We keep getting asked for a small electric flying wing by survey offices and university groups, each with their own little sensor to carry. I'd like us to build one to order, about 60 a year. It has to take two payloads of 50 g each, on the usual 30.5 mm and 20 mm square hole patterns or under a strap, with 5 V and data at each, and swapping them mustn't upset the balance. I want 30 minutes at 18 m/s, and it should stay controllable up to 25 m/s. Allow for a 4 g pull-up. It flies on an autopilot in dry weather, 5 to 35 °C.

It goes off our existing catapult: 90 N over 2 m, through two 4 mm prongs that we can set anywhere from 200 to 300 mm apart. So keep it under 1.3 kg without payload. It lands on its belly on grass, and you should count on 20 g. It travels assembled in a case with 1.1 m by 0.45 m inside. Our chargers are for 11.1 V packs, and I'd like the peak draw at about 210 W at that voltage. Customers must be able to change the battery without tools, and a control surface or its drive with a few hand keys.

Aim for €1,200 in parts and outside work per aircraft, and no more than €1,000 in tooling altogether, because the orders come one at a time. We have a lathe, a mill, a router, a laser cutter, a composites bench and an electronics bench. Nearby there are moulders, a foundry, sheet-metal and plating shops, a board house, and a printing bureau that does filament, resin and powder up to 380 mm.

**Design reasoning**

**Speed off the catapult, and the grass afterwards**

The catapult sets the first limit. It gives 90 N × 2 m = 180 J. At 1.24 kg with payload that is √(2 × 180 / 1.24) = 17 m/s, before drag. At the full 1.3 kg plus payload it is 16 m/s. So the wing must fly at 16 m/s, and each gram costs launch speed. I steer for 1,000 g and accept that the pieces may add up to more.

The case takes 1.1 m, so I choose a 1,000 mm span and bond the wings on for good. Removable panels would add joints and weight for nothing. The centre chord is 252 mm and the leading edges sweep 21°, which leaves about 77 mm of chord near the tips. The mean is about 165 mm, so the area is about 0.165 m².

A propeller in the nose would meet the grass first and take the battery's place. I put it at the tail, behind a 54 mm tube. Its 89 mm radius still reaches 41 mm below the 48 mm deep belly, so a fixed propeller would strike on every landing. I use a folding one: the controller brakes the motor and the wind lays the blades aft. Folded, the aircraft is about 380 mm long. The belly is 0.8 mm thick, but 2 mm over the 80 × 110 mm where it lands.

The prongs enter two 4.5 mm sockets in the trailing edge, 263 mm apart, which leaves 40 mm between each prong and the propeller's circle. Each pushes with 45 N. The bay's side wall is only 0.7 mm thick, so a 3 × 3 mm rail runs along it from the socket to the main spar's saddle. The rail sees 45 / 9 = 5 MPa. It would buckle if it stood alone, so it needs the wall beside it. I estimate a factor of about three together, to be proved by a push test.

**Shells without moulds**

Moulded foam or laid-up skins would be lighter or smoother, but their moulds would use up the tooling money. Sintered nylon (PA12) needs none, needs no supports inside closed shapes, and lets ribs, saddles and hinge lugs grow out of the skin. The walls are 0.7 mm, and 0.8 mm at the belly and the elevons' noses. The bureau's 380 mm sets the split: a centre body 376 mm wide and two panels 312 mm long. Body, wings and elevons part on one flat plane into lower and upper shells, with pegs that place the wings' and elevons' halves while the epoxy sets.

Nylon is too soft to carry the bending. Two 6 × 4 mm carbon tubes lie along the sweep and meet in a bent 8 mm aluminium joiner; a 4 mm tube runs straight across behind them. In the pull-up the wing lifts 4 × 9.81 × 1.24 = 49 N. Each panel has about a quarter of the area, and its own weight takes part of that back, so I put a net 10 N on it, 325 mm out. If the main spar carries it all, the moment at the joiner's end is 10 × 288 = 2,880 N mm, and 2,880 / 17 mm³ = 169 MPa. That is well within pultruded carbon, which bears 600 MPa or more. The joiner's middle has 3,250 / 29.7 = 109 MPa, under half of what 6061-T6 yields at.

The outer panels are slabs about 16 mm thick with round leading edges and a square rear. A section tapering to a sharp edge would drag less, but the elevon, which is driven at one end only, would have less than half the stiffness in twist. I keep the depth and pay in drag.

**Keeping the balance forward**

A motor at the tail makes the shell tail-heavy. I place the balance at about 110 mm behind the nose and fill the nose with battery, not with steel. At 18 m/s I estimate 2.7 N of drag and 110 W from the battery. Thirty minutes is then 55 Wh. Three 21700 cells hold only 47 Wh; six hold 11.1 × 8.4 = 93 Wh. The pack is two linked halves of three cells, strapped along the leading edges. Between them is a pocket for up to six steel trim plates; I count on three.

Both payloads sit centred 110.5 mm behind the nose, so they hardly move the balance fore and aft. One alone, 71 mm off the centre line, moves it 0.05 × 71 / 1.2 = 3 mm sideways, which the elevons would have to trim if the other tray stayed empty. So each aircraft comes with a dummy: five plates of 1 mm steel, 36 mm square and 10 g each, with holes for the tray's 30.5 mm pattern. As many go on the other tray as match the sensor. The trays are laser-cut plywood, which a customer can drill for an odd sensor.

**Power and air**

A 2207 outrunner of 1,750 rpm/V gives 5.5 mN m per ampere. At the 19 A limit that is 0.10 N m, and 11.1 × 19 = 211 W. I expect up to 7.5 N from the bought 7 × 4 inch propeller then, to be measured. The motor sits on a 2 mm phenolic laminate firewall with three open vents. Air enters through a 2.5 mm slit under the fairing's front, is turned down over the speed controller's fins, and leaves past the motor.

The flight controller is our own four-layer board on rubber grommets. With both servos stalled, both payloads, the receiver and the satellite module drawing, its 5 V rail gives 2.55 A of its 3 A, which leaves 0.45 A for the board's own chips. The throttle lead has a different plug from the servos', so they can't be swapped. No cable crosses a moving joint.

**Moving the elevons from ahead of the spar**

Each elevon is 260 mm long and about 38 mm deep behind its hinge. At 25 m/s, with an assumed hinge coefficient of 0.31, it needs 383 Pa × 0.038² × 0.26 × 0.31 = 0.045 N m. A 13 g servo holds 0.06 N m steadily and 0.18 N m at stall. An 8 mm arm and a 12 mm horn make that 0.09 and 0.27 N m at neutral, and more toward the ends of the ±25° throw.

The servo could sit in the wing beside its elevon. But two servos moved 100 mm aft would cost about 30 g of steel in the nose, and the bonded panel would need a hatch. They stand at y = 88 instead, with pushrods 127 mm long from ball to ball.

The horn drives a 4 mm aluminium shaft, which runs in two polymer bushes in the wing root and ends in a metal socket in the elevon. At full throw a stalled servo gives 0.32 N m. A D-shaped bore in the nylon, 14 mm long, would then bear about 40 MPa, near its strength. The socket is 10 mm of 8 mm square aluminium bar, glued in, and presses on the nylon with 3 × 320 / (8² × 10) = 1.5 MPa. An M2 screw in it, tightened to 0.35 N m, bears on the shaft's flat with about 875 N. The screw's end is 0.76 mm in radius, so the shaft can't rock under 0.67 N m unless the flat gives. But 875 N on that end is 480 MPa, close to the yield of 7075-T6, so the stall test must show the margin; if the flat is marked, the screw must be thicker.

The elevon's tip turns on a shoulder screw. That pin alone places the elevon along the span, with 0.5 mm each way; the root has 1.75 mm, so the lengths of the prints needn't match.

**Building and opening it**

Inserts and bushes go in first. The lower wings are pegged and glued to the centre, the spars bedded, and the upper wings glued on. Elevons, shafts, drives and motor follow, then boards, trays and battery. The epoxy round an elevon's socket sets while the elevon hangs on its waxed shaft and its tip pin, which lines them up. To change the battery, the fairing lifts off its magnets, the plug comes out, and one thumb screw frees the centre skin. The skin slides 4 mm aft, which frees its fifteen hooks, and lifts off. For an elevon, the skin comes off, the link is unscrewed from the horn, and the tip pin and the shaft screw come out. The shaft then draws inboard, and the elevon slides out aft. For a servo, the link is unscrewed from the horn, the tie on the spar is opened by hand and the plug pulled. Two screws free the frame, which lifts out, and three more part the servo from the frame and the link.

**Check**

- Case: met, 1,000 mm by about 380 mm with the blades folded, in 1,100 by 450 mm.
- Mass under 1.3 kg: estimated at 1.1 to 1.15 kg, above my 1,000 g aim; to be weighed.
- Catapult: the prongs fit, 263 mm apart of the 200 to 300 allowed. The launch leaves only about 1 m/s over the least speed, which rises with the mass, and nothing above 1.32 kg with payload, where grams would have to come off; to be tested.
- Autopilot: not yet. The model has its board, receiver and satellite module but no airspeed sensor, and with 2 m/s between cruise and least speed it needs one.
- 30 minutes at 18 m/s: 70 Wh / 110 W gives 38 minutes; to be flown.
- Payload: met with two of 50 g. Each has both hole patterns, strap slots and a free socket with 5 V and data on the flight controller; the lead comes with the sensor. One payload alone would need roll trim, so the other tray then carries the dummy. Its 10 g steps match a sensor within 5 g, which keeps the balance within 0.005 × 71 / 1.2 = 0.3 mm; the 1.24 kg already allows for it.
- Control at 25 m/s: 0.045 N m needed, 0.09 available; to be flown.
- 4 g: the spars hold by calculation; shells and glue are to be tested. 20 g landing: to be tested.
- 11.1 V and about 210 W: met at that voltage for the motor; the 5 V equipment can add about 15 W, 226 W in all. If the 210 W must cover both, the current limit drops to 17.5 A. A full pack at 19 A gives about 240 W.
- Battery without tools, servo with hand keys: met. With cross-head screws, a cable tie and a bare lead, a servo would also take a screwdriver, a new tie and a crimping tool. So it has socket screws and a hook-and-loop tie, and spare servos come for the left or the right, with the arm set and the lead cut and plugged. The link's nut takes a 4 mm spanner. Elevon: not yet. Its shaft screw needs a torque key for the 0.35 N m, and a spare elevon its socket glued in on a jig; neither is in the model.
- 5 to 35 °C: to be tested in the sun. With 30 K of warming a nylon panel grows about 1 mm more than its carbon spar, and the glue has to hold that.
- €1,200 and €1,000 of tooling: not costed. Printing without moulds and the stock motor, servos and tubes serve them. The bureau and the board house have to quote before release.

Weak spots: there is no fin, so yaw is only weakly stable and the autopilot damps it through the elevons alone. The deck that rises over the tube takes lift from the middle, so the tips stall first. Both stay open until flown: if the autopilot can't hold it, the tips need fins and washout. The blunt rear edges cause most of the drag. Each elevon depends on its metal socket's hold in the nylon. If that gives way in flight, the aircraft can come down on someone, so none may fly until the hold has been tested with a stalled servo at full throw. Each elevon also depends on its shaft screw: backed out 0.5 mm, little more than a turn, it lets the shaft spin in the socket's round bore. The horn's set screw is as critical, and its torque is still to be fixed. So the shaft screw is set to 0.35 N m with fresh thread locker whenever an elevon is changed, and each elevon is tried by hand, with the servos live, before a flight. The two sockets add about 2.5 g behind the balance, which moves it 0.2 mm aft. The model shows neither the dummy's plates nor the spare servos.

design.py (build123d, millimetres) builds the pieces and their assembly, and ends with product, the parts list, where each made piece names the folder of its shop programs. Its other words: bodies: what moves as one, the first standing still; joins: how the copies of a body hold; joints: a tree, each at 0 in the pose drawn; stops: copies that meet at the end of a range; loops: pins that close a linkage; cables: drawn only; order: each copy with the way it comes from, and how far; show: about six seconds of the product at work; in_place: wound, tied or threaded where it sits; yearly: how many are made in a year; spec: the ratings, loads, sizes and flows of such a product; turn: leaves its place by turning; drives: what moves each axis; tools: tool points with their payload; balances: it walks, flies, swims or balances. Part 1 of 3:

FILE: design.py
"""Flying wing UAV: printed nylon shells on carbon spars, two elevons and a folding pusher propeller.

The airframe is drawn from its nose on the parting plane: x toward the left tip, y aft, z up.
"""

import math
from functools import cache

from build123d import *


# Planform
HALF_SPAN = 500
SWEEP = 21
NOSE_R = 25
TIP_R = 39
CHORD = 252

# Upper skin: a plane deck that climbs from the nose, and wings that fall away from it
DECK_NOSE = 3.5
DECK_RISE = 7.5
SKIN_EDGE_R = 5
SKIN_ROWS = [(0, 42), (30, 39.5), (56, 34.5), (87, 29), (140, 20.5), (200, 13.5), (250, 10), (310, 8), (380, 7.5), (450, 8.5), (505, 8.5)]  # x, height
TAIL_HUMP = [(0, 287), (15, 284.5), (30, 279.5), (45, 273.5), (57, 268.5), (70, 267), (86, 268.5)]  # x, y
TAIL_SWEEP = [TAIL_HUMP[-1], (115, 262.5), (170, 257), (250, 254), (350, 253.5), (448, 255)]
TAIL_TIP = [TAIL_SWEEP[-1], (464, CHORD), (505, CHORD)]

# Lower body
SHELL_EDGE_R = 3
BELLY_HALF = 188
BELLY_DEPTH = 48  # deepest under the centre of gravity
UNDER_ROWS = [(180, 12.5), (BELLY_HALF, 12), (250, 9.5), (310, 8), (400, 8), (505, 8)]  # x, depth
BELLY_STATIONS = [-0.03, 0.1, 0.25, 0.45, 0.65, 0.8, 0.9, 1.02]  # shares of the chord
BELLY_ROWS = [  # x, front, depth at each station; full at the nose, where the battery lies
    (0, 2, (9, 36, 46, 47.6, 43, 35, 24, 4)),
    (50, 13, (5, 33, 44, 46, 42, 35, 24, 4)),
    (100, 30, (3, 25, 37, 39, 37, 31, 23, 6)),
    (150, 49, (11, 17, 24, 26, 26, 23, 18, 9)),
    (BELLY_HALF, 71, (12,) * 8),
]
TUBE_D = 54
TUBE_WALL = 0.8
TUBE_END = 289
SOLE_T, SOLE_HALF, SOLE_FRONT, SOLE_REAR = 2, 40, 60, 170  # the belly is thick where it lands
LAUNCH_D, LAUNCH_DEPTH, LAUNCH_Z = 4.5, 8, -4.5  # sockets for the 4 mm prongs of the catapult, level with the centre of gravity
LAUNCH_RAIL = 3  # square; it takes each prong's push along the bay's side, between the skin's hooks and the horn's way in

# Fairing, measured along the deck
FAIRING_FRONT = 61
FAIRING_REAR = 215
FAIRING_R = 32
FAIRING_W = 95
FAIRING_H = 10
FAIRING_REAR_H = 8
FAIRING_EDGE = 14
BEAD_R = 2
BEAD_H = 1.1
BEAD_END = 150
INLET_H = 2.5  # the slit under the fairing's front, which takes in the cooling air
BAFFLE_Y, BAFFLE_DROP, BAFFLE_HALF = 73, 7, 20  # turns that air down onto the speed controller

# Bay and well
BAY_HALF = 131
BAY_FRONT = 87
BAY_REAR = 232
BAY_FLOOR = -18
WELL_HALF = 31
WELL_FRONT = 70
WELL_REAR = 205
BEAM_FRONT, BEAM_TOP = 77, -2.2  # the well's sides are beams that carry the motor tube to both spars
BEAM_FLANGE = (26, 33.5)  # from and to, along the span
RIB_T = 1.2  # flanges, bulkheads and stops
FLOOR_RIB_TOP = -35.5
LEAD_WINDOW, LEAD_WINDOW_Y, LEAD_Z = (22, 8), 176, -12  # in each beam; the plugs pass it
LEAD_CLIPS = (105, 135)  # for the motor's leads, on the right beam
POWDER_D, POWDER_AT = 5, (25, -26)

# Shells: parted at the belly's edges to fit the printer's 380 mm room
WALL = 0.7  # the thinnest that sintered nylon bears, since each gram aft costs trim weight
STOUT_WALL = 0.8  # belly, fairing, elevon noses and their coves
LEDGE = 2.5  # rims and seats
LAP = 3  # glue lip of the wings
GLUE = 0.2  # on the diameter of bonded seats
SLIP = 0.6  # on the diameter of printed pegs and spigots
SEAM = 0.4  # beside the removable centre skin
WING_RIBS = (255, 325, 395)
WING_PEGS = [(WING_RIBS[0], 170), (461, 192)]
ROOT_PEGS = [(100, -6), (238, -6)]  # y, z
PEG_D, PEG_BOSS_D = 2.4, 5.2  # they only place the halves while the glue sets
PEG_H = 3
SKIN_RIBS = [(36.5, 75), (128, 105)]  # x, front
SKIN_RIB_H = 6
CATCH_ROWS = [(0, 37), (SKIN_RIBS[0][0], 150), (SKIN_RIBS[0][0], 240), (110, 47), (SKIN_RIBS[1][0], 120), (SKIN_RIBS[1][0], 205), (183, 85), (183, 236)]  # x, rear edge
CATCH = (9, 6, 1.6)
HOOK_T, HOOK_LEG, HOOK_TOE, HOOK_REACH, HOOK_PLAY = 1.5, 4, 2.5, 3, 0.2
SKIN_SLIDE = 4  # aft along the deck, and the centre skin's hooks are free
LOCK_Y, LOCK_HEAD = 206, (10, 5)  # the thumb screw under the fairing that keeps it from sliding
HATCH_HALF = 27
HATCH_FRONT = 63
HATCH_REAR = 193
COAMING = 1.5
TONGUE_W = 3
MAGNETS = [(side * 35, 204) for side in (1, -1)]
MAGNET = (6, 2)
MAGNET_SINK = 1.5  # the fairing's magnet posts are its locating pegs

# Spars
SPAR_D, SPAR_BORE, SPAR_LENGTH = 6, 4, 410
SPAR_Y = 75  # where the two main spars' axes meet
SPAR_SWEEP = 15
SPAR_START = 9
REAR_SPAR_D, REAR_SPAR_BORE, REAR_SPAR_LENGTH = 4, 3, 800
REAR_SPAR_Y = 195
JOINER_D, JOINER_WALL, JOINER_LEG, JOINER_R = 8, 0.8, 40, 32
JOINER_SADDLE = (4, 13, 7)
SADDLE = (3, 9)

# Elevons
HINGE_Y = 215
ELEVON_ROOT, ELEVON_TIP = 200, 460
ELEVON_NOSE = [(ELEVON_ROOT, 15), (290, 11), (ELEVON_TIP, 11)]  # x, radius about the hinge
ELEVON_GAP = 0.7
ROOT_GAP = 2  # the tip pin alone places the elevon; here it floats by more than the two prints' lengths stray
ELEVON_THROW = 25
ELEVON_RIBS = (290, 370)
ELEVON_PEG_Y = 232
SHAFT_D, SHAFT_PLAY, SHAFT_CHAMFER = 4, 0.03, 0.4
SHAFT_END = 210
SHAFT_FLAT = 1.5  # from the axis
DRIVE_FLAT = 8  # length of the flat in the elevon
SOCKET_D, SOCKET_W = 14, 8  # the elevon's boss, and the square metal socket in it
CLAMP_X, CLAMP_LENGTH = 205, 6  # this screw in the socket presses on the shaft's flat
TIP_SHOULDER = (3, 6)  # the tip pin is a shoulder screw
BUSH = (SHAFT_D, 5.5, 4, 9.5)  # flanged plain bush: bore, outside, length, flange
TIP_BUSH = (TIP_SHOULDER[0], 4.5, 5, 7.5)
BUSH_FLANGE_T, BUSH_PRESS = 0.75, 0.03  # the seats are reamed so much under size
END_PLAY = 0.5  # on each side of the tip bush
LUG_D, TIP_LUG_D = 12, 10
GUIDE_D = 5.8  # the way of the reamer, the tip pin and its key through the wing's tip

# Elevon drives
SERVO_Y = 88  # ahead of the main spar, for the balance
FRAME_X, FRAME_T, FRAME_TOP = 139.5, 6, 3.5
FRAME_SPAN = 43  # between its feet
FRAME_SEAT = -8.5
ROD_LENGTH = 110
ARM_R = 8
HORN_R = 12
HORN_HUB_D, HORN_HUB_L, HORN_T, HORN_EYE_D, HORN_CHAMFER = 9, 9, 3, 6, 0.3
SET_SCREW_AT = 5.5  # from the horn's face
BALL_D, BALL_W, LINK_D, LINK_W, LINK_L = 4.8, 5, 7.4, 3, 15  # M2 ball link
SERVO_L, SERVO_W, SERVO_EARS, SERVO_EAR_T, SERVO_HOLES = 22.8, 12.2, 32.3, 2.5, 27.8  # 13 g micro servo
SERVO_UP, SERVO_DOWN, SERVO_AXIS = 6.8, 15.9, 6.1
SERVO_COLLAR_D, SERVO_COLLAR_H, SPLINE_D, SPLINE_H, SPLINE_TEETH = 11.6, 4, 4.8, 3, 21
ARM_FACE, ARM_T = 15, 1.5

# Propeller drive
MOTOR_Y = 281
MOTOR_D, MOTOR_H, MOTOR_BASE_D, MOTOR_BASE_T = 27.9, 19.2, 24, 3.5  # 2207 outrunner
STATOR_D, STATOR_H, MOTOR_SEAT_D, MOTOR_SHAFT_D, MOTOR_STUD = 22, 7, 11, 5, 13
MOTOR_HOLES, MOTOR_SLOTS = 16, 19  # 16 x 16 and 16 x 19 motor bases, M3
FIREWALL_D, FIREWALL_T, FIREWALL_EYE = 51, 2, 7
FIREWALL_SCREW_R = 22.3
VENT_D, VENT_R = 30, 29
PROP_D, PROP_PITCH, PROP_HUB_D, PROP_HUB_H = 178, 102, 13, 7  # 7 x 4 inch, folding
FOLD_R, FOLD_Z, FOLD_PIN_D, FOLD_ANGLE = 13, 4.2, 2, 90  # the blades' hinges
YOKE = (38, 9)
SHANK = (7, 5, 6)  # a blade's root
BLADE_ROWS = [(19, 4.6, 3.6), (30, 14, 2.2), (45, 17, 1.7), (60, 15, 1.4), (75, 11.5, 1.1), (84, 7.5, 0.9), (PROP_D / 2, 3, 0.6)]  # radius, chord, thickness
BLADE_ROOT_ANGLE = 30

# Equipment
TRAY, TRAY_T = (54, 52), 1.5  # one payload tray on each side, at the centre of gravity
TRAY_X, TRAY_Z = 71, -33
TRAY_TAB = (8, 2.5)  # two of them go through the bay's front wall
TRAY_GRIP_X, TRAY_EDGE = 17, 6  # tabs and screws
STACK_HOLES = 20  # the small stack standard, M2
GRIP = 2  # under the heads of the small screws
M2_CLEAR, M3_CLEAR = 2.4, 3.4  # ISO 273 medium
INSERT_L, INSERT_DEPTH = 4, 6
BOSS_D = {2: 6, 3: 8}  # round an insert of that thread
CELL_R, CELL_PITCH, PACK_L = 11, 21.4, 74  # half of the battery: three 21700 cells in their wrap
PACK_X, PACK_HEADROOM, PACK_PLAY = 50, 1.5, 1
PACK_SEAT = (5, 33.5, -3)  # front, rear and top of its seats, from the front cell
PACK_SEAT_AT, BUMPER_AT = 28, 22  # from its middle
BACKREST = (15, 3)  # the bar that the strap goes round
STRAP_W, STRAP_T = 16, 1
TRIM_T, TRIM_COUNT, TRIM_SEAT = 2.5, 3, -15  # the pocket takes six plates
TRIM_HALF, TRIM_REAR, TRIM_INSET = 20, 30.5, 3
TRIM_Y, TRIM_SCREW_L, TRIM_DEPTH = 20, 18, 14  # one screw serves two to six plates
BOARD = (50, 66, 1.6)
BOARD_R = 3
BOARD_Y, BOARD_Z, BOARD_TURN = 132, -31, 180  # its power end lies forward
BOARD_HOLES, BOARD_HOLE_D = 30.5, 4  # flight controller standard, for M3 grommets
GROMMET_D, GROMMET_T = 6.5, 1.7  # each flange is 2 thick when free
SHOULDER, SHOULDER_THREAD = (3, 5), 3.8  # the board's screws seat on their shoulders
XT60 = (15.5, 8.1)  # XT60 connector
XT60_PITCH, XT60_PIN_D, XT60_CUP_D, XT60_CUP, XT60_BODY, XT60_NOSE = 7.2, 3.5, 4.3, 4, 8.2, 7.5
XT60_AT = {"battery": (14, 27, 0), "motor": (-14, 27, 180)}  # x, y and turn on the board; the battery's are solder eyes
SOLDER_EYE_D = 3
PANEL_Y, PANEL_FLANGE, PANEL_HOLES = 92, (34, 12, GRIP), 25  # the battery's socket is screwed to the shell, just under the hatch
KK_PITCH, KK_PIN, KK_BASE, KK_PLUG_H = 2.54, 0.64, 3.2, 12.7  # keyed 2.54 mm wire-to-board plugs
KK_AT = {  # poles, x, y and turn on the board
    "left servo": (3, -21, 6, 270),
    "right servo": (3, 21, 6, 90),
    "receiver": (4, 21, -4.5, 90),
    "satellite": (4, -21, -4.5, 270),
    "left payload": (4, -21, -25.5, 270),
    "right payload": (4, 21, -25.5, 90),
}
PH, PH_WALL, PH_FLOOR, PH_KEY = (7.9, 4.5, 6), 0.5, 1.15, 3  # JST PH header for the throttle lead: its shroud takes no servo's plug
PH_POLES, PH_PITCH, PH_PIN, PH_TAIL, PH_HOLE_D, PH_OFFSET = 3, 2, 0.5, 3.4, 0.75, 0.55  # the pins stand off the shroud's middle
PH_PLUG_H, PH_PLAY = 6.85, 0.2
PH_AT = (0, 16, 0)  # x, y and turn on the board
ESC = (34, 7, 20)  # it stands across the cooling air
ESC_Y, ESC_Z = 64.5, -17
ESC_FINS, ESC_FIN, ESC_FIN_PITCH = 5, (0.8, 3.5), 2.4  # on each side of its tie
ESC_STAND = (16, 5)
MR30 = (11.5, 5, 6)  # MR30 connector
MR30_PITCH, MR30_PROUD = 3.5, 1
TIE_W, TIE_T, TIE_HEAD = 2.5, 1, (4.7, 5, 3.6)  # cable tie
TIE_X, LEAD_TIE_W = 78, 10  # the signal leads are tied to the main spars
PAD = (20, 10, 2)
SHELF_X, SHELF_Y, SHELF_Z = 107, 70, -12
SATELLITE, RECEIVER = (22, 22, 7), (20, 13, 4)
CORE_D = 1  # 26 AWG
CONTACT_GRIP = 0.04  # by which sprung contacts are narrower than their pins

# Worked out
TAN, COS, SIN = (f(math.radians(SWEEP)) for f in (math.tan, math.cos, math.sin))
APEX_Y = NOSE_R - NOSE_R / COS
TIP_X = HALF_SPAN - TIP_R
TIP_Y = APEX_Y + TIP_X * TAN + TIP_R / COS
DECK = Plane(origin=(0, 0, DECK_NOSE)).rotated((DECK_RISE, 0, 0))
RISE = math.tan(math.radians(DECK_RISE))
SPAR_SLOPE = math.tan(math.radians(SPAR_SWEEP))
CATCHES = sorted({(side * x, y) for x, y in CATCH_ROWS for side in (1, -1)})
BEAM_X = WELL_HALF + STOUT_WALL / 2
LAUNCH_X = BAY_HALF + WALL / 2
ROOT_SEAT = ELEVON_ROOT - ROOT_GAP - END_PLAY
TIP_SEAT = ELEVON_TIP + END_PLAY + BUSH_FLANGE_T
TIP_LUG_END = ELEVON_TIP + END_PLAY + TIP_BUSH[2]
CLAMP_HEAD = -SHAFT_FLAT - CLAMP_LENGTH
CLAMP_SEAT = CLAMP_HEAD + 1
EAR_X = FRAME_X + FRAME_T / 2
LINK_X = EAR_X + ARM_FACE + BALL_W / 2
HORN_X = LINK_X + BALL_W / 2
SHAFT_LENGTH = SHAFT_END - HORN_X
ROD = Vector(0, HINGE_Y - SERVO_Y, HORN_R - ARM_R)  # ball to ball
SERVO_MID = SERVO_AXIS - SERVO_L / 2
FRAME_Y = SERVO_Y + SERVO_MID
FRAME_SCREWS = [(side * FRAME_X, FRAME_Y + end * FRAME_SPAN / 2) for side in (1, -1) for end in (-1, 1)]
TRAY_Y = BAY_FRONT + 0.5 + TRAY[1] / 2
TRAY_SCREWS = [(side * TRAY_X + k * TRAY_GRIP_X, TRAY_Y + TRAY[1] / 2 - TRAY_EDGE) for side in (1, -1) for k in (1, -1)]
PANEL_SCREWS = [(side * PANEL_HOLES / 2, PANEL_Y) for side in (1, -1)]
PANEL_Z = BEAM_TOP + PANEL_FLANGE[2] - XT60_BODY - XT60_NOSE
BOARD_SCREWS = [(i * BOARD_HOLES / 2, BOARD_Y + j * BOARD_HOLES / 2) for i in (1, -1) for j in (1, -1)]
BOARD_SEAT, BOARD_TOP = BOARD_Z - GROMMET_T, BOARD_Z + BOARD[2]
ESC_FRONT, ESC_MID = ESC_Y - ESC[1] / 2, ESC_Z + ESC[2] / 2
FIREWALL_Y = MOTOR_Y - FIREWALL_T
FIREWALL_SCREWS = [tuple(Vector(0, FIREWALL_SCREW_R).rotate(Axis.Z, turn))[:2] for turn in (0, 120, 240)]
MOTOR_SCREWS = [(MOTOR_HOLES / 2, 0), (-MOTOR_HOLES / 2, 0), (0, MOTOR_HOLES / 2), (0, -MOTOR_HOLES / 2)]
TALL = 60  # reaches past the thickest section
UP = (Align.CENTER, Align.CENTER, Align.MIN)
DOWN = (Align.CENTER, Align.CENTER, Align.MAX)


def spanwise(x, y, z, way=1):
    """A plane that looks along the span, with its own y up."""
    return Plane(origin=(x, y, z), x_dir=(0, way, 0), z_dir=(way, 0, 0))


def aft(y, x=0, z=0):
    """A plane that looks aft, with its own y up."""
    return Plane(origin=(x, y, z), x_dir=(-1, 0, 0), z_dir=(0, 1, 0))


def spar_plane(side, start=0):
    way = Vector(side, SPAR_SLOPE, 0).normalized()
    return Plane(origin=Vector(0, SPAR_Y, 0) + way * start, x_dir=(0, 0, 1), z_dir=way)


def spar_y(x):
    return SPAR_Y + abs(x) * SPAR_SLOPE


def pack_plane(side):
    """Through the front cell of one half of the battery: x aft, y square to the deck, z along the leading edge."""
    y = APEX_Y + PACK_X * TAN + (LEDGE + PAD[2] + CELL_R) / COS
    z = DECK_NOSE + y * RISE - (WALL + PACK_HEADROOM + CELL_R) * math.hypot(1, RISE)
    along = Vector(1, side * TAN, side * TAN * RISE)
    return Plane(origin=(side * PACK_X, y, z), x_dir=DECK.z_dir.cross(along), z_dir=along)


def both_sides(rows):
    return [(-row[0], *row[1:]) for row in rows[:0:-1]] + list(rows)


def thinned(rows, wall):
    """The rows of a profile, less a wall that is measured square to it."""
    near = [(rows[max(k - 1, 0)], rows[min(k + 1, len(rows) - 1)]) for k in range(len(rows))]
    return [(x, z - wall * math.hypot(1, (b[1] - a[1]) / (b[0] - a[0]))) for (x, z), (a, b) in zip(rows, near)]


def box(x0, x1, y0, y1, z0, z1):
    return Solid.make_box(x1 - x0, y1 - y0, z1 - z0, Plane((x0, y0, z0)))


# ---------------------------------------------------------------- outer bodies; with an inset, the rooms inside them


@cache
def planform(inset):
    """Nose, leading edges and round tips; the trailing edges are cut from it."""
    tip, nose = TIP_R - inset, NOSE_R - inset
    with BuildSketch() as plan:
        with BuildLine():
            ThreePointArc((-nose * SIN, NOSE_R - nose * COS), (0, inset), (nose * SIN, NOSE_R - nose * COS))
            for side in (1, -1):
                front, back = ((side * (TIP_X + tip * SIN), TIP_Y + way * tip * COS) for way in (-1, 1))
                Line((side * nose * SIN, NOSE_R - nose * COS), front)
                ThreePointArc(front, (side * (TIP_X + tip), TIP_Y), back)
                Line(back, (0, back[1] + abs(back[0]) * TAN))
        make_face()
    return plan.sketch


def tail_plan(inset):
    """All that lies ahead of the skin's trailing edge."""
    rows = thinned(TAIL_HUMP + TAIL_SWEEP[1:] + TAIL_TIP[1:], inset)
    hump, sweep, tip = rows[:len(TAIL_HUMP)], rows[len(TAIL_HUMP) - 1:1 - len(TAIL_TIP)], rows[-len(TAIL_TIP):]
    with BuildSketch() as plan:
        with BuildLine():
            Spline(both_sides(hump))
            for side in (1, -1):
                Spline([(side * x, y) for x, y in sweep])
                Polyline([(side * x, y) for x, y in (*tip, (tip[-1][0], -10), (0, -10))])
        make_face()
    return plan.sketch


def rim(edges, inset, way):
    """Those edges that run round the planform above (1) or below (-1) the parting."""
    outline = planform(inset).wire()
    return [e for e in edges if min(way * (e @ 0).Z, way * (e @ 1).Z) > 1 and outline.distance_to(((e @ 0.5).X, (e @ 0.5).Y, 0)) < 0.01]


@cache
def upper_body(inset=0):
    rows = thinned(both_sides(SKIN_ROWS), inset)
    with BuildPart() as body:
        with BuildSketch(Plane.XZ.offset(10)):
            with BuildLine():
                Spline(rows)
                Polyline(rows[0], (rows[0][0], -10), (rows[-1][0], -10), rows[-1])
            make_face()
        extrude(amount=-(TUBE_END + 40))
        split(bisect_by=DECK.offset(-inset), keep=Keep.BOTTOM)
        extrude(planform(inset), TALL, both=True, mode=Mode.INTERSECT)
        fillet(rim(body.edges(), inset, 1), SKIN_EDGE_R - inset)
        extrude(tail_plan(inset), TALL, both=True, mode=Mode.INTERSECT)
        split(bisect_by=Plane.XY.offset(-inset), keep=Keep.TOP)
        if inset:  # the floor of the overhang
            add(box(-HALF_SPAN, HALF_SPAN, CHORD - LEDGE, TUBE_END, -TALL, inset), mode=Mode.SUBTRACT)
    return body.part


@cache
def wing_underside(inset=0):
    rows = [(x, -depth) for x, depth in thinned(UNDER_ROWS, inset)]
    with BuildPart() as body:
        with BuildSketch(Plane.XZ):
            with BuildLine():
                Spline(rows)
                Polyline(rows[0], (rows[0][0], inset), (rows[-1][0], inset), rows[-1])
            make_face()
        extrude(amount=-TUBE_END)
        extrude(planform(inset), TALL, both=True, mode=Mode.INTERSECT)
        fillet(rim(body.edges(), inset, -1), SHELL_EDGE_R - inset)
        add(box(BELLY_HALF + inset, HALF_SPAN + 1, 0, CHORD - inset, -TALL, TALL), mode=Mode.INTERSECT)
        if inset:  # glue land along the trailing edge
            add(box(0, HALF_SPAN, CHORD - LEDGE, CHORD, -inset, TALL), mode=Mode.SUBTRACT)
    return body.part


@cache
def belly(inset=0):
    sections = []
    for x, front, depths in both_sides(BELLY_ROWS):
        profile = thinned([(front + share * (CHORD - front), depth) for share, depth in zip(BELLY_STATIONS, depths)], inset)
        points = [Vector(x, y, -depth) for y, depth in profile]
        corners = [points[-1], Vector(x, points[-1].Y, inset), Vector(x, points[0].Y, inset), points[0]]
        sections.append(Face(Wire([Edge.make_spline(points, parameters=BELLY_STATIONS), *(Edge.make_line(a, b) for a, b in zip(corners, corners[1:]))])))
    with BuildPart() as body:
        loft(sections)
        extrude(planform(inset), TALL, both=True, mode=Mode.INTERSECT)
        fillet(rim(body.edges(), inset, -1), SHELL_EDGE_R - inset)
        split(bisect_by=aft(CHORD - inset), keep=Keep.BOTTOM)
    return body.part


@cache
def elevon_space(grow):
    """What the left elevon takes from the wing: its round nose and all behind the hinge."""
    ends = [ELEVON_ROOT - grow - (ROOT_GAP - ELEVON_GAP if grow > 0 else 0), ELEVON_NOSE[1][0], ELEVON_TIP + grow]
    with BuildPart() as space:
        with BuildSketch(Plane.XZ.offset(-HINGE_Y)):
            Polygon((ends[0], 0), (ends[-1], 0), *[(x, r + grow) for x, (_, r) in zip(ends, ELEVON_NOSE)][::-1], align=None)
        revolve(axis=Axis((0, HINGE_Y, 0), (1, 0, 0)), revolution_arc=180)
        add(box(ends[0], ends[-1], HINGE_Y, TUBE_END, -TALL, TALL))
    return space.part


def fairing_corners(inset, end):
    """Where the fairing's side leaves its round front, and where it reaches y = end."""
    centre, length = FAIRING_FRONT + FAIRING_R, FAIRING_REAR - FAIRING_FRONT - FAIRING_R
    flare = math.atan2(FAIRING_W / 2, length) - math.asin(FAIRING_R / math.hypot(FAIRING_W / 2, length))
    x, y = (FAIRING_R - inset) * math.cos(flare), centre - (FAIRING_R - inset) * math.sin(flare)
    return (x, y), (x + (end - y) * math.tan(flare), end)


def fairing_body(inset=0):
    """Lofted upward through a quarter ellipse; the sections fan out so that the top sinks toward the rear."""
    length = FAIRING_REAR - FAIRING_FRONT - FAIRING_EDGE
    reach = length * FAIRING_H / (FAIRING_H - FAIRING_REAR_H)
    fan = Axis((0, FAIRING_FRONT + FAIRING_EDGE + reach, 0), (1, 0, 0))
    sections = []
    for turn in map(math.radians, (-5 if inset else 0, 18, 36, 54, 72, 90)):
        step = inset + (FAIRING_EDGE - inset) * (1 - math.cos(turn))
        (x0, y0), (x1, y1) = fairing_corners(step, FAIRING_REAR + 2)
        with BuildSketch() as section:
            with BuildLine():
                ThreePointArc((-x0, y0), (0, FAIRING_FRONT + step), (x0, y0))
                Polyline((x0, y0), (x1, y1), (-x1, y1), (-x0, y0))
            make_face()
        sections.append(section.face().rotate(fan, -math.degrees(FAIRING_H * math.sin(turn) / reach)).moved(Pos(0, 0, -inset * math.sin(turn))))
    with BuildPart() as body:
        loft(sections)
        split(bisect_by=aft(FAIRING_REAR - inset), keep=Keep.BOTTOM)
    return body.part


def bead():
    """The wind lip round the fairing's front; it sinks into the deck toward its ends."""
    offset = BEAD_R + 0.2
    (x0, y0), (x1, y1) = fairing_corners(-offset, BEAD_END)
    with BuildPart() as lip:
        with BuildLine() as path:
            Line((-x1, y1), (-x0, y0))
            ThreePointArc((-x0, y0), (0, FAIRING_FRONT - offset), (x0, y0))
            Line((x0, y0), (x1, y1))
        with BuildSketch(Plane(origin=(-x1, y1, 0), z_dir=(x1 - x0, y0 - y1, 0), x_dir=(0, 0, -1))):
            Circle(BEAD_R)
        sweep(path=path.wire())
    sink = math.degrees((BEAD_H + 0.3) / (BEAD_END - FAIRING_FRONT))
    return DECK.location * Pos(0, 0, BEAD_H - BEAD_R) * lip.part.rotate(Axis((0, FAIRING_FRONT, 0), (1, 0, 0)), -sink)


# ---------------------------------------------------------------- features that several shells share


@cache
def spar_seats(play):
    with BuildPart() as seats:
        with Locations(*[spar_plane(side, JOINER_LEG + JOINER_R) for side in (1, -1)]):
            Cylinder((SPAR_D + play) / 2, SPAR_LENGTH - JOINER_LEG, align=UP)
        with Locations(spanwise(0, REAR_SPAR_Y, 0)):
            Cylinder((REAR_SPAR_D + play) / 2, REAR_SPAR_LENGTH + 2)
    return seats.part


def saddle_places(stations):
    return [(x, y) for x in stations for y in (spar_y(x), REAR_SPAR_Y)]


@cache
def wing_frame():
    """Ribs, shear web, spar saddles and peg bosses of the left wing, in plan."""
    web_start, web_end = BELLY_HALF, WING_RIBS[-1]
    with BuildSketch() as frame:
        with Locations(*[(x, HINGE_Y / 2) for x in (*WING_RIBS, ELEVON_TIP + ELEVON_GAP + WALL / 2)]):
            Rectangle(WALL, HINGE_Y)
        with Locations(((web_start + web_end) / 2, spar_y((web_start + web_end) / 2))):
            Rectangle((web_end - web_start) * math.hypot(1, SPAR_SLOPE), WALL, rotation=SPAR_SWEEP)
        with Locations(*saddle_places((BELLY_HALF + SADDLE[0] / 2, *WING_RIBS))):
            Rectangle(*SADDLE)
        with Locations(*WING_PEGS):
            Circle(PEG_BOSS_D / 2)
    return frame.sketch


def elevon_frame():
    """Ribs and peg bosses of the left elevon, in plan."""
    with BuildSketch() as frame:
        with Locations(*[(x, HINGE_Y) for x in (SHAFT_END + 1, *ELEVON_RIBS)]):
            Rectangle(WALL, 2 * TALL)
        with Locations(*[(x, ELEVON_PEG_Y) for x in ELEVON_RIBS]):
            Circle(PEG_BOSS_D / 2)
    return frame.sketch


def elevon_bosses(grow=0):
    """For the torque shaft's socket and the tip pin. They are whole in the lower half, so no glue line runs through a bore."""
    with BuildPart() as bosses:
        with Locations(spanwise(ELEVON_ROOT, HINGE_Y, 0)):
            Cylinder((SOCKET_D + grow) / 2, SHAFT_END + 1.5 + grow - ELEVON_ROOT, align=UP)
        with Locations(spanwise(ELEVON_TIP, HINGE_Y, 0, -1)):
            Cylinder((BOSS_D[2] + 1 + grow) / 2, INSERT_DEPTH + 1.5 + grow, align=UP)
    return bosses.part


@cache
def peg():
    with BuildPart() as pin:
        Cylinder(PEG_D / 2, PEG_H, align=UP)
        chamfer(pin.edges().sort_by(Axis.Z)[-1], 0.5)
    return pin.part


def pilot(d, depth):
    """A bore down from z = 0 with a lead-in, to subtract."""
    with BuildPart() as bore:
        Cylinder(d / 2, depth, align=DOWN)
        Cone(d / 2, d / 2 + 0.3, 0.3, align=DOWN)
    return bore.part


def hinge_lugs(grow=0):
    """They stand up from the lower wing: a long one for the shaft's two bushes, and one for the tip bush."""
    with BuildPart() as lugs:
        for start, end, d in ((BELLY_HALF, ELEVON_ROOT - ROOT_GAP, LUG_D), (ELEVON_TIP + ELEVON_GAP, TIP_LUG_END, TIP_LUG_D)):
            with Locations(spanwise((start + end) / 2, HINGE_Y, 0)):
                Cylinder((d + grow) / 2, end - start + grow)
    return lugs.part


def bush_seats():
    """Where each bush's flange lies, the way that it faces, the bush, and the depth of its seat."""
    lug = ROOT_SEAT - BELLY_HALF
    return [(BELLY_HALF, -1, BUSH, lug / 2), (ROOT_SEAT, 1, BUSH, lug / 2), (TIP_SEAT, -1, TIP_BUSH, TIP_LUG_END - TIP_SEAT)]


def tip_guide(d):
    with BuildPart() as guide:
        with Locations(spanwise(TIP_LUG_END, HINGE_Y, 0)):
            Cylinder(d / 2, TIP_R, align=UP)
    return guide.part


def pack_section(grow=0, bulge=0):
    """Three cells in their wrap; with a bulge, the strap's way round them and the backrest."""
    cells = [Vector(0, 0), Vector(CELL_PITCH, 0).rotate(Axis.Z, -60), Vector(CELL_PITCH, 0)]
    if bulge:
        cells.insert(2, (cells[1] + cells[2]) / 2 + Vector(bulge, 0).rotate(Axis.Z, -30))
    with BuildSketch() as section:
        Polygon(*cells, align=None)
        offset(amount=CELL_R + grow)
    return section.sketch


def well_plan(half, front, rear):
    with BuildSketch() as plan:
        with Locations((0, front + half)):
            Circle(half)
            Rectangle(2 * half, rear - front - half, align=(Align.CENTER, Align.MIN))
    return plan.sketch


def insert_seats():
    """Place and height of each upright M2 insert in the centre shell."""
    rows = ((TRAY_SCREWS, TRAY_Z), (FRAME_SCREWS, FRAME_SEAT), (PANEL_SCREWS, BEAM_TOP), (BOARD_SCREWS, BOARD_SEAT))
    return [(x, y, z) for places, z in rows for x, y in places]


def lock_seat():
    return DECK.location * Pos(0, LOCK_Y, -GRIP)


# ---------------------------------------------------------------- printed pieces


def bay_walls():
    """The bay's sides with the catapult's sockets and rails, its back and low front, the footings of the servo frames, and the shelves beside them."""
    outer, ahead = BAY_HALF + WALL, FRAME_SEAT - 2
    with BuildPart() as walls:
        with BuildSketch():
            with GridLocations(BAY_HALF + outer, 0, 2, 1), Locations((0, CHORD / 2)):
                Rectangle(WALL, CHORD)
            with Locations((0, BAY_REAR + WALL / 2)):
                Rectangle(2 * outer, WALL)
        extrude(amount=-TALL)
        add(box(-outer, outer, 0, spar_y(BAY_HALF) - SADDLE[1] / 2 - 1, ahead, 0), mode=Mode.SUBTRACT)  # the servos lie across the sides
        with BuildSketch(Plane.YZ), Locations((160, -14)), GridLocations(46, 0, 2, 1):
            SlotOverall(40, 17)
        extrude(amount=outer + 1, both=True, mode=Mode.SUBTRACT)
        with BuildSketch(aft(BAY_REAR, z=-10)), GridLocations(140, 0, 2, 1):
            SlotOverall(56, 12)
        extrude(amount=1, both=True, mode=Mode.SUBTRACT)
        with BuildSketch(Plane.XY.offset(BAY_FLOOR)):
            with GridLocations(BEAM_X + outer, 0, 2, 1), Locations((0, BAY_FRONT - WALL / 2)):
                Rectangle(outer - BEAM_X, WALL)
        extrude(amount=-TALL)
        with Locations(*[(x, BAY_FRONT, TRAY_Z) for x, _ in TRAY_SCREWS]):
            Box(TRAY_TAB[0] + SLIP, 4 * WALL, TRAY_T + 0.3, align=UP, mode=Mode.SUBTRACT)
        with BuildSketch(Plane.XY.offset(ahead)), GridLocations(BAY_HALF + FRAME_X, 0, 2, 1), Locations((0, FRAME_Y)), GridLocations(0, FRAME_SPAN, 1, 2):
            Rectangle(FRAME_X - BAY_HALF, RIB_T)
        with BuildSketch(Plane.XY.offset(ahead)), GridLocations(2 * FRAME_X, 0, 2, 1), Locations((0, FRAME_Y)):
            Rectangle(WALL, FRAME_SPAN)
        extrude(amount=-TALL)
        with Locations(*[(side * SHELF_X, SHELF_Y, SHELF_Z) for side in (1, -1)]):
            Box(PAD[0] + 1, PAD[1] + 1, RIB_T, align=DOWN)
            Box(PAD[0] + 1, WALL, TALL, align=DOWN)
            Box(WALL, PAD[1] + 1, TALL, align=DOWN)
        with Locations(*[aft(CHORD, side * LAUNCH_X, LAUNCH_Z) for side in (1, -1)]):
            Cylinder(LAUNCH_D / 2 + RIB_T, LAUNCH_DEPTH + 2, align=DOWN)
        with BuildSketch(aft(CHORD - LAUNCH_DEPTH, z=BEAM_TOP - LAUNCH_RAIL / 2)), GridLocations(2 * BAY_HALF, 0, 2, 1):
            Rectangle(LAUNCH_RAIL, LAUNCH_RAIL)
        extrude(amount=spar_y(BAY_HALF) + SADDLE[1] / 2 - CHORD + LAUNCH_DEPTH)
    return walls.part


def well_walls():
    """The two beams with their flanges and saddles, the bulkhead at the tube's mouth, and what stands between them."""
    inner, outer = BEAM_FLANGE
    with BuildPart() as walls:
        with BuildSketch(Plane.XY.offset(BEAM_TOP)):
            with GridLocations(2 * BEAM_X, 0, 2, 1), Locations((0, (BEAM_FRONT + BAY_REAR) / 2)):
                Rectangle(STOUT_WALL, BAY_REAR - BEAM_FRONT)
            with Locations((0, WELL_REAR + RIB_T / 2)):
                Rectangle(2 * BEAM_X, RIB_T)
        extrude(amount=-TALL)
        with BuildSketch(Plane.YZ), Locations((LEAD_WINDOW_Y, LEAD_Z)):
            SlotOverall(*LEAD_WINDOW)
        extrude(amount=outer, both=True, mode=Mode.SUBTRACT)
        with Locations(*[aft(WELL_REAR, side * POWDER_AT[0], POWDER_AT[1]) for side in (1, -1)]):
            Cylinder(POWDER_D / 2, 4 * RIB_T, mode=Mode.SUBTRACT)
        with BuildSketch(Plane.XY.offset(BEAM_TOP)):
            with GridLocations(inner + outer, 0, 2, 1), Locations((0, (BEAM_FRONT + CHORD) / 2)):
                Rectangle(outer - inner, CHORD - BEAM_FRONT)
            with GridLocations(inner + PANEL_HOLES / 2, 0, 2, 1), Locations((0, PANEL_Y)):  # brackets of the battery's socket
                Rectangle(inner - PANEL_HOLES / 2, BOSS_D[2] - 1)
        extrude(amount=-RIB_T)
        for y, size in ((spar_y(BEAM_X), JOINER_SADDLE), (REAR_SPAR_Y, (*SADDLE, SPAR_D - 1))):
            with Locations((BEAM_X, y), (-BEAM_X, y)):
                Box(*size, align=DOWN)
        with BuildSketch(Plane.XY.offset(BAY_FLOOR)):  # the well's round front
            with BuildLine():
                ThreePointArc((-BEAM_X, BAY_FRONT), (0, WELL_FRONT), (BEAM_X, BAY_FRONT))
                Line((BEAM_X, BAY_FRONT), (BEAM_X, BAY_FRONT - 2 * WALL))
                ThreePointArc((BEAM_X, BAY_FRONT - 2 * WALL), (0, WELL_FRONT - WALL), (-BEAM_X, BAY_FRONT - 2 * WALL))
                Line((-BEAM_X, BAY_FRONT - 2 * WALL), (-BEAM_X, BAY_FRONT))
            make_face()
        extrude(amount=TALL, dir=(0, 0, -1))
        with Locations((0, BOARD_Y, FLOOR_RIB_TOP)), GridLocations(0, BOARD_HOLES, 1, 2):  # across the sole, through the board's posts
            Box(2 * BEAM_X, RIB_T, TALL, align=DOWN)
        for y in LEAD_CLIPS:
            add(box(-BEAM_X - 3.6, -BEAM_X, y - 2, y + 2, LEAD_Z - 4, LEAD_Z + 3))
            add(box(-BEAM_X - 2.4, -BEAM_X - STOUT_WALL / 2, y - 2, y + 2, LEAD_Z - 2.8, LEAD_Z + 3), mode=Mode.SUBTRACT)
    return walls.part


def pack_cradle(side):
    """Four seats, the backrest between the middle two, and a stop at each end of one half of the battery."""
    front, rear, top = PACK_SEAT
    beside_strap, end = STRAP_W / 2 + 1.5, PACK_L / 2 + PACK_PLAY
    with BuildSketch() as seat:
        Polygon((front, -TALL), (rear - TALL * RISE, -TALL), (rear, top), (front, top), align=None)
        add(pack_section(), mode=Mode.SUBTRACT)
    with BuildSketch() as backrest:
        with Locations(Pos(CELL_PITCH, 0) * Rot(Z=-30) * Pos(CELL_R, -CELL_PITCH / 2)):
            Rectangle(2 * BACKREST[1], BACKREST[0], align=(Align.MIN, Align.CENTER))
        add(pack_section(0, BACKREST[1]), mode=Mode.INTERSECT)
    with BuildPart() as cradle:
        for z in (-PACK_SEAT_AT, -beside_strap, beside_strap, PACK_SEAT_AT):
            extrude(Pos(Z=z) * seat.sketch, STOUT_WALL / 2, both=True)
        extrude(backrest.sketch, beside_strap, both=True)
        with Locations(*[(CELL_PITCH + 4, 0, way * (end + RIB_T / 2)) for way in (1, -1)]):
            Box(TALL, 2 * TALL, RIB_T, align=(Align.MAX, Align.CENTER, Align.CENTER))
        with BuildSketch(Plane.YZ.offset(CELL_PITCH)):  # a gusset behind the outer stop
            Polygon((0, side * (end + RIB_T / 2)), (-TALL, side * (end + RIB_T / 2)), (-TALL, side * (end + TALL / 3)), align=None)
        extrude(amount=STOUT_WALL / 2, both=True)
    return pack_plane(side).location * cradle.part


def nose_walls():
    """The trim plates' pocket between the battery's halves, and the speed controller's stand, which is open below for its tie."""
    back, half = TRIM_REAR + 0.5, TRIM_HALF - TRIM_REAR * TAN + 1.2
    with BuildPart() as walls:
        add(box(-half, half, back, back + RIB_T, -TALL, 0))
        add(box(-STOUT_WALL / 2, STOUT_WALL / 2, 0, back, -TALL, TRIM_SEAT))
        with Locations((0, TRIM_Y, TRIM_SEAT)):
            Cylinder(BOSS_D[3] / 2, TALL, align=DOWN)
        with GridLocations(ESC_STAND[0], 0, 2, 1), Locations((0, (ESC_FRONT - ESC_STAND[1] + WELL_FRONT) / 2, ESC_Z)):
            Box(STOUT_WALL, WELL_FRONT - ESC_FRONT + ESC_STAND[1] + 2, TALL, align=DOWN)
    return walls.part

def make_centre_shell():
    r, bore = TUBE_D / 2, TUBE_D / 2 - TUBE_WALL
    with BuildPart() as seat:  # for the skin: a stout leading edge, which also takes the knocks of a landing, and a ledge at the rear
        extrude(planform(0), -TALL)
        extrude(planform(LEDGE), -TALL, mode=Mode.SUBTRACT)
        add(box(-BELLY_HALF, BELLY_HALF, CHORD - LEDGE, CHORD, -WALL, 0))
    with BuildPart() as sole:
        add(box(-SOLE_HALF, SOLE_HALF, SOLE_FRONT, SOLE_REAR, -TALL, BAY_FLOOR))
        add(Pos(Z=SOLE_T) * belly(), mode=Mode.SUBTRACT)
    with BuildPart() as fittings:
        add([bay_walls(), well_walls(), nose_walls(), pack_cradle(1), pack_cradle(-1)])
        with Locations(*insert_seats()):
            Cylinder(BOSS_D[2] / 2, INSERT_DEPTH + 1.5, align=DOWN)
            Cylinder(BOSS_D[2] / 2 - 1, TALL, align=DOWN)
        with Locations(*[(x, y - CATCH[1] / 2, BEAM_TOP) for x, y in CATCHES]):
            Box(*CATCH, align=DOWN)
        with Locations(aft(WELL_REAR)):
            Cylinder(r, TUBE_END - WELL_REAR, align=UP)
        with Locations(*saddle_places([side * x for side in (1, -1) for x in (BAY_HALF + SADDLE[0] / 2, BELLY_HALF - SADDLE[0] / 2)])):
            Box(*SADDLE, SPAR_D - 1, align=DOWN)
        with Locations(*[spanwise(side * BELLY_HALF, y, z, side) for side in (1, -1) for y, z in ROOT_PEGS]):
            Cylinder(PEG_BOSS_D / 2, PEG_H, align=DOWN)
    with BuildPart() as room:
        add(belly(STOUT_WALL))
        add(box(WALL - BELLY_HALF, BELLY_HALF - WALL, -1, CHORD, -TALL, 0), mode=Mode.INTERSECT)
        for solid in (seat, sole, fittings):
            add(solid.part, mode=Mode.SUBTRACT)
    with BuildPart() as shell:
        add(belly())
        with Locations(aft(WELL_REAR)):
            Cylinder(r, TUBE_END - WELL_REAR, align=UP)
        add(room.part, mode=Mode.SUBTRACT)
        with Locations(aft(WELL_REAR + RIB_T)):  # the tube is closed all round, and a ring keeps its mouth in shape
            Cylinder(bore, TUBE_END, align=UP, mode=Mode.SUBTRACT)
            Cylinder(bore - LEDGE, 4 * RIB_T, mode=Mode.SUBTRACT)
        with Locations(aft(TUBE_END)):
            Cone(bore, bore + 0.3, 0.3, align=DOWN, mode=Mode.SUBTRACT)
        with Locations(*[aft(FIREWALL_Y, x, z) for x, z in FIREWALL_SCREWS]):
            Cylinder(r - FIREWALL_SCREW_R - TUBE_WALL / 2, 2 * INSERT_L, align=DOWN)
            add(pilot(3, INSERT_DEPTH), mode=Mode.SUBTRACT)
        with Locations(lock_seat()):
            Cylinder(BOSS_D[3] / 2, INSERT_DEPTH + 1, align=DOWN)
            add(pilot(4, INSERT_DEPTH), mode=Mode.SUBTRACT)
        with Locations((0, ESC_FRONT, ESC_Z)):  # the back of the speed controller's stand
            Box(ESC_STAND[0], RIB_T, ESC[2], align=(Align.CENTER, Align.MAX, Align.MIN))
            with GridLocations(ESC_STAND[0], 0, 2, 1):
                Box(STOUT_WALL, ESC_STAND[1], ESC[2], align=(Align.CENTER, Align.MAX, Align.MIN))
        with Locations(*insert_seats()):
            add(pilot(3, INSERT_DEPTH), mode=Mode.SUBTRACT)
        with Locations((0, TRIM_Y, TRIM_SEAT)):
            add(pilot(4, TRIM_DEPTH), mode=Mode.SUBTRACT)
        add(spar_seats(GLUE), mode=Mode.SUBTRACT)
        for side in (1, -1):
            with Locations(spar_plane(side)):
                Cylinder((JOINER_D + GLUE) / 2, JOINER_LEG + JOINER_R, align=UP, mode=Mode.SUBTRACT)
            with Locations(spanwise(side * BELLY_HALF, HINGE_Y, 0, side)):
                Cylinder(BUSH[3] / 2 + 0.5, 2 * WALL, align=DOWN, mode=Mode.SUBTRACT)
            with Locations(*[spanwise(side * BELLY_HALF, y, z, side) for y, z in ROOT_PEGS]):
                add(pilot(PEG_D + SLIP, PEG_H + 1), mode=Mode.SUBTRACT)
            with Locations(aft(CHORD, side * LAUNCH_X, LAUNCH_Z)):
                add(pilot(LAUNCH_D, LAUNCH_DEPTH), mode=Mode.SUBTRACT)
    return shell.part


def hook():
    """What hangs below the parting, from the rear edge of its catch. The toe slopes like the deck, and its tip has a lead-in."""
    under, throat = BEAM_TOP - CATCH[2] - HOOK_PLAY, SLIP
    with BuildPart() as foot:
        with BuildSketch(Plane.YZ):
            toe = [(y, under + y * RISE) for y in (throat, 1 - HOOK_REACH)] + [(-HOOK_REACH, under - 1), (-HOOK_REACH, under - HOOK_TOE)]
            Polygon((throat, 0), *toe, (throat + HOOK_LEG, under - HOOK_TOE), (throat + HOOK_LEG, 0), align=None)
        extrude(amount=HOOK_T / 2, both=True)
    return foot.part


def make_centre_skin():
    """The lid over battery, servos and payload. Fifteen hooks hold it down; it slides aft and lifts off without a tool."""
    half = BELLY_HALF - SEAM
    magnet_seats = [DECK.location * Pos(x, y, -MAGNET_SINK) for x, y in MAGNETS]
    hatch = DECK * well_plan(HATCH_HALF, HATCH_FRONT, HATCH_REAR)
    with BuildPart() as ribs:
        with Locations(*[(side * x, front) for x, front in SKIN_RIBS for side in (1, -1)]):
            Box(WALL, CHORD, TALL, align=(Align.CENTER, Align.MIN, Align.MIN))
        add(Pos(0, 0, -SKIN_RIB_H - WALL) * upper_body(), mode=Mode.SUBTRACT)
        with Locations(*[(x, y + SLIP + HOOK_LEG / 2) for x, y in CATCHES]):
            Box(HOOK_T, HOOK_LEG, TALL, align=UP)
    with BuildPart() as coaming:
        extrude(DECK * well_plan(HATCH_HALF + WALL, HATCH_FRONT - WALL, HATCH_REAR + WALL), -COAMING - WALL)
        with Locations(DECK.location * Pos(0, BAFFLE_Y)):  # left off at the air inlet, where the fairing's tongue hooks under
            Box(TALL, TALL, TALL, align=(Align.CENTER, Align.MAX, Align.CENTER), mode=Mode.SUBTRACT)
    with BuildPart() as room:
        add(upper_body(WALL))
        add(box(WALL - half, half - WALL, -1, TUBE_END, -1, TALL), mode=Mode.INTERSECT)
        add([ribs.part, coaming.part], mode=Mode.SUBTRACT)
        with Locations(lock_seat()):
            Cylinder(LOCK_HEAD[0] / 2 + 1, 2 * GRIP, align=UP, mode=Mode.SUBTRACT)
        with Locations(*magnet_seats):
            Cylinder(MAGNET[0] / 2 + 2.3, 2 * (MAGNET[1] + WALL), mode=Mode.SUBTRACT)
    with BuildPart() as skin:
        add(upper_body())
        add(box(-half, half, -1, TUBE_END, -1, TALL), mode=Mode.INTERSECT)
        add(bead())
        add(room.part, mode=Mode.SUBTRACT)
        with Locations(*CATCHES):
            add(hook())
        extrude(hatch, SKIN_RIB_H + 2, both=True, mode=Mode.SUBTRACT)
        with Locations(aft(CHORD - LEDGE - 1)):
            Cylinder(TUBE_D / 2 + SEAM, TALL, align=UP, mode=Mode.SUBTRACT)
        with Locations(lock_seat()):
            Cylinder(M3_CLEAR / 2, 4 * GRIP, mode=Mode.SUBTRACT)
        with Locations(*magnet_seats):
            Cylinder(MAGNET[0] / 2 + 1 + SLIP / 2, TALL, align=UP, mode=Mode.SUBTRACT)
            add(pilot(MAGNET[0] + GLUE, MAGNET[1]), mode=Mode.SUBTRACT)
        for side in (1, -1):  # notches over spars and bushes, long enough for the slide
            with BuildSketch(Plane.YZ.offset(side * half)):
                for y, d in ((spar_y(half), SPAR_D), (REAR_SPAR_Y, REAR_SPAR_D), (HINGE_Y, BUSH[3])):
                    with Locations((y - SKIN_SLIDE / 2, 0)):
                        SlotCenterToCenter(SKIN_SLIDE + 1, d + 1)
            extrude(amount=2 * WALL, both=True, mode=Mode.SUBTRACT)
    return skin.part


def make_fairing():
    root, under = HATCH_FRONT + SLIP, -WALL - 0.3
    with BuildPart() as room:
        add(fairing_body(STOUT_WALL))
        with Locations(*MAGNETS):
            Cylinder(MAGNET[0] / 2 + 1, TALL, mode=Mode.SUBTRACT)
        add(box(-FAIRING_W, FAIRING_W, BAFFLE_Y, BAFFLE_Y + STOUT_WALL, -2, TALL), mode=Mode.SUBTRACT)
        add(box(-TONGUE_W / 2, TONGUE_W / 2, root, BAFFLE_Y, -2, TALL), mode=Mode.SUBTRACT)
    with BuildPart() as fairing:
        add(fairing_body())
        add(room.part, mode=Mode.SUBTRACT)
        add(box(-FAIRING_W, FAIRING_W, 0, BAFFLE_Y, -1, INLET_H), mode=Mode.SUBTRACT)
        add(box(-BAFFLE_HALF, BAFFLE_HALF, BAFFLE_Y, BAFFLE_Y + STOUT_WALL, -BAFFLE_DROP, 0))
        with BuildSketch(Plane.YZ):  # the tongue, with a lead-in at its tip
            tip = [(root - 2.5, under), (root - 3.5, under - 0.5), (root - 3.5, under - 1.8)]
            Polygon((root, INLET_H), (root, under), *tip, (BAFFLE_Y, under - 1.8), (BAFFLE_Y, INLET_H), align=None)
        extrude(amount=TONGUE_W / 2, both=True)
        with Locations(*MAGNETS):
            Cylinder(MAGNET[0] / 2 + 1, MAGNET_SINK, align=DOWN)
            with Locations((0, 0, -MAGNET_SINK)):
                Cylinder((MAGNET[0] + GLUE) / 2, MAGNET[1], align=UP, mode=Mode.SUBTRACT)
    return fairing.part


@cache
def make_left_lower_wing():
    with BuildPart() as room:
        add(wing_underside(WALL))
        add([elevon_space(ELEVON_GAP + STOUT_WALL), tip_guide(GUIDE_D + 2 * WALL)], mode=Mode.SUBTRACT)
        extrude(wing_frame(), TALL, both=True, mode=Mode.SUBTRACT)
    with BuildPart() as lip:
        extrude(planform(WALL / 2), -1.2)
        extrude(planform(WALL + GLUE), LAP)
        extrude(planform(2 * WALL + GLUE), TALL, both=True, mode=Mode.SUBTRACT)
        add(box(BELLY_HALF + 2, HALF_SPAN, 0, CHORD - LEDGE - 1, -TALL, TALL), mode=Mode.INTERSECT)
    with BuildPart() as guide:
        add(tip_guide(GUIDE_D + 2 * WALL))
        extrude(planform(WALL + GLUE), TALL, both=True, mode=Mode.INTERSECT)
    with BuildPart() as wing:
        add(wing_underside())
        add([elevon_space(ELEVON_GAP), room.part], mode=Mode.SUBTRACT)
        add([lip.part, guide.part, hinge_lugs()])
        with Locations(*WING_PEGS, *[spanwise(BELLY_HALF, y, z, -1) for y, z in ROOT_PEGS]):
            add(peg())
        for x, way, (_, d, _, flange), depth in bush_seats():
            with Locations(spanwise(x, HINGE_Y, 0, way)):
                Cylinder(flange / 2 + 0.2, BUSH_FLANGE_T, align=UP, mode=Mode.SUBTRACT)
                add(pilot(d - BUSH_PRESS, depth), mode=Mode.SUBTRACT)
        add([spar_seats(GLUE), tip_guide(GUIDE_D)], mode=Mode.SUBTRACT)
    return wing.part


@cache
def make_left_upper_wing():
    with BuildPart() as frame:
        extrude(wing_frame(), TALL, both=True)
        extrude(planform(2 * WALL + 3 * GLUE), TALL, both=True, mode=Mode.INTERSECT)  # clear of the glue lip
    with BuildPart() as room:
        add(upper_body(WALL))
        split(bisect_by=Plane.YZ.offset(BELLY_HALF + WALL), keep=Keep.TOP)
        add([elevon_space(ELEVON_GAP + STOUT_WALL), frame.part], mode=Mode.SUBTRACT)
    with BuildPart() as wing:
        add(upper_body())
        split(bisect_by=Plane.YZ.offset(BELLY_HALF), keep=Keep.TOP)
        add([elevon_space(ELEVON_GAP), room.part], mode=Mode.SUBTRACT)
        with Locations(*[Pos(x, y) * Rot(X=180) for x, y in WING_PEGS]):
            add(pilot(PEG_D + SLIP, PEG_H + 0.5), mode=Mode.SUBTRACT)
        add([spar_seats(GLUE), hinge_lugs(SLIP), tip_guide(GUIDE_D)], mode=Mode.SUBTRACT)
    return wing.part


def elevon_half(body, *posts):
    with BuildPart() as room:
        add(body(WALL))
        add(elevon_space(-STOUT_WALL), mode=Mode.INTERSECT)
        extrude(elevon_frame(), TALL, both=True, mode=Mode.SUBTRACT)
        for post in posts:
            add(post, mode=Mode.SUBTRACT)
    with BuildPart() as half:
        add(body())
        add(elevon_space(0), mode=Mode.INTERSECT)
        add(room.part, mode=Mode.SUBTRACT)
    return half.part


@cache
def make_left_lower_elevon():
    with BuildPart() as posts:  # under the bosses
        with Locations((CLAMP_X, HINGE_Y)):
            Cylinder(BOSS_D[2] / 2 + 0.3, TALL, align=DOWN)
        add(box(ELEVON_TIP - INSERT_DEPTH, ELEVON_TIP, HINGE_Y - RIB_T / 2, HINGE_Y + RIB_T / 2, -TALL, 0))
    with BuildPart() as half:
        add([elevon_half(wing_underside, posts.part), elevon_bosses()])
        with Locations(*[(x, ELEVON_PEG_Y) for x in ELEVON_RIBS]):
            add(peg())
        with Locations(spanwise(ELEVON_ROOT, HINGE_Y, 0)):
            Box(SOCKET_W + GLUE, SOCKET_W + GLUE, SHAFT_END - ELEVON_ROOT, align=UP, mode=Mode.SUBTRACT)
        with Locations(Pos(CLAMP_X, HINGE_Y, CLAMP_SEAT) * Rot(X=180)):
            Cylinder(2.3, TALL, align=UP, mode=Mode.SUBTRACT)
            add(pilot(M2_CLEAR, -CLAMP_SEAT), mode=Mode.SUBTRACT)
        with Locations(spanwise(ELEVON_TIP, HINGE_Y, 0)):
            add(pilot(3, INSERT_DEPTH), mode=Mode.SUBTRACT)
    return half.part


@cache
def make_left_upper_elevon():
    with BuildPart() as half:
        add(elevon_half(upper_body))
        add(elevon_bosses(2 * GLUE), mode=Mode.SUBTRACT)
        with Locations(*[Pos(x, ELEVON_PEG_Y) * Rot(X=180) for x in ELEVON_RIBS]):
            add(pilot(PEG_D + SLIP, PEG_H + 0.5), mode=Mode.SUBTRACT)
    return half.part


def mirrored(piece):
    with BuildPart() as other:
        add(piece)
        mirror(about=Plane.YZ, mode=Mode.REPLACE)
    return other.part


def make_right_lower_wing():
    return mirrored(make_left_lower_wing())


def make_right_upper_wing():
    return mirrored(make_left_upper_wing())


def make_right_lower_elevon():
    return mirrored(make_left_lower_elevon())


def make_right_upper_elevon():
    return mirrored(make_left_upper_elevon())


def make_servo_frame():
    """Open at the top: the servo drops in, and its lead never passes the frame. Alike on both faces, so it serves either side."""
    low, high, slot = FRAME_SEAT - 1, FRAME_SEAT + GRIP, SERVO_L + 0.5
    feet = [(0, end * FRAME_SPAN / 2) for end in (-1, 1)]
    with BuildPart() as frame:
        with BuildSketch(Plane.YZ) as outline:
            with Locations((0, low)):
                Rectangle(SERVO_EARS + 3, FRAME_TOP - low, align=(Align.CENTER, Align.MIN))
            Rectangle(slot, SERVO_W + 0.5, mode=Mode.SUBTRACT)
            chamfer(outline.vertices().group_by(Axis.Y)[-1], 0.8)
        extrude(amount=FRAME_T / 2, both=True)
        with BuildSketch(Plane.XY.offset(low)):
            Rectangle(FRAME_T, FRAME_SPAN)
            with Locations(*feet):
                Circle(BOSS_D[2] / 2 + 1.3)
        extrude(amount=high - low)
        with Locations(*[(x, y, high) for x, y in feet]):
            Hole(M2_CLEAR / 2)
        with Locations(*[Pos(x, y, low) * Rot(X=180) for x, y in feet]):
            add(pilot(BOSS_D[2] + SLIP, 1), mode=Mode.SUBTRACT)
        for way in (1, -1):
            with Locations(*[spanwise(way * FRAME_T / 2, end * SERVO_HOLES / 2, 0, way) for end in (-1, 1)]):
                add(pilot(2, FRAME_T / 2), mode=Mode.SUBTRACT)  # M2
    return frame.part


# ---------------------------------------------------------------- cut, turned and milled pieces


def joiner_end(leg):
    """So far along the joiner's left leg, from the end of its bend."""
    turn = math.radians(SPAR_SWEEP)
    return JOINER_R * math.sin(turn) + leg * math.cos(turn), JOINER_R * (1 - math.cos(turn)) + leg * math.sin(turn)


def make_spar_joiner():
    (x, y), end = joiner_end(0), joiner_end(JOINER_LEG)
    with BuildPart() as joiner:
        with BuildLine() as path:
            Line((-end[0], end[1]), (-x, y))
            ThreePointArc((-x, y), (0, 0), (x, y))
            Line((x, y), end)
        with BuildSketch(Plane(origin=(-end[0], end[1], 0), z_dir=(1, -SPAR_SLOPE, 0))):
            Circle(JOINER_D / 2)
            Circle(JOINER_D / 2 - JOINER_WALL, mode=Mode.SUBTRACT)
        sweep(path=path.wire())
    return joiner.part


def shaft_flats():
    """From and to, along the shaft: on its top under the horn, and on its underside in the elevon."""
    return [(SET_SCREW_AT - 4, SET_SCREW_AT + 4), (SHAFT_LENGTH - DRIVE_FLAT, SHAFT_LENGTH)]


def make_torque_shaft():
    with BuildPart() as shaft:
        Cylinder((SHAFT_D - SHAFT_PLAY) / 2, SHAFT_LENGTH, align=UP)
        chamfer(shaft.edges().filter_by(GeomType.CIRCLE), SHAFT_CHAMFER)
        under_horn, in_elevon = shaft_flats()
        add(box(-SHAFT_D, SHAFT_D, SHAFT_FLAT, SHAFT_D, *under_horn), mode=Mode.SUBTRACT)
        add(box(-SHAFT_D, SHAFT_D, -SHAFT_D, -SHAFT_FLAT, *in_elevon), mode=Mode.SUBTRACT)
    return shaft.part


def make_elevon_socket():
    """Sawn from square bar. Its sides spread the shaft's torque over the elevon's nylon."""
    with BuildPart() as socket:
        Box(SOCKET_W, SOCKET_W, SHAFT_END - ELEVON_ROOT, align=UP)
        Hole(SHAFT_D / 2)
        chamfer(socket.edges().filter_by(GeomType.CIRCLE), SHAFT_CHAMFER)
        with Locations(Plane((0, 0, CLAMP_X - ELEVON_ROOT), z_dir=(0, -1, 0))):
            Cylinder(1, SOCKET_W, align=UP, mode=Mode.SUBTRACT)  # M2
    return socket.part
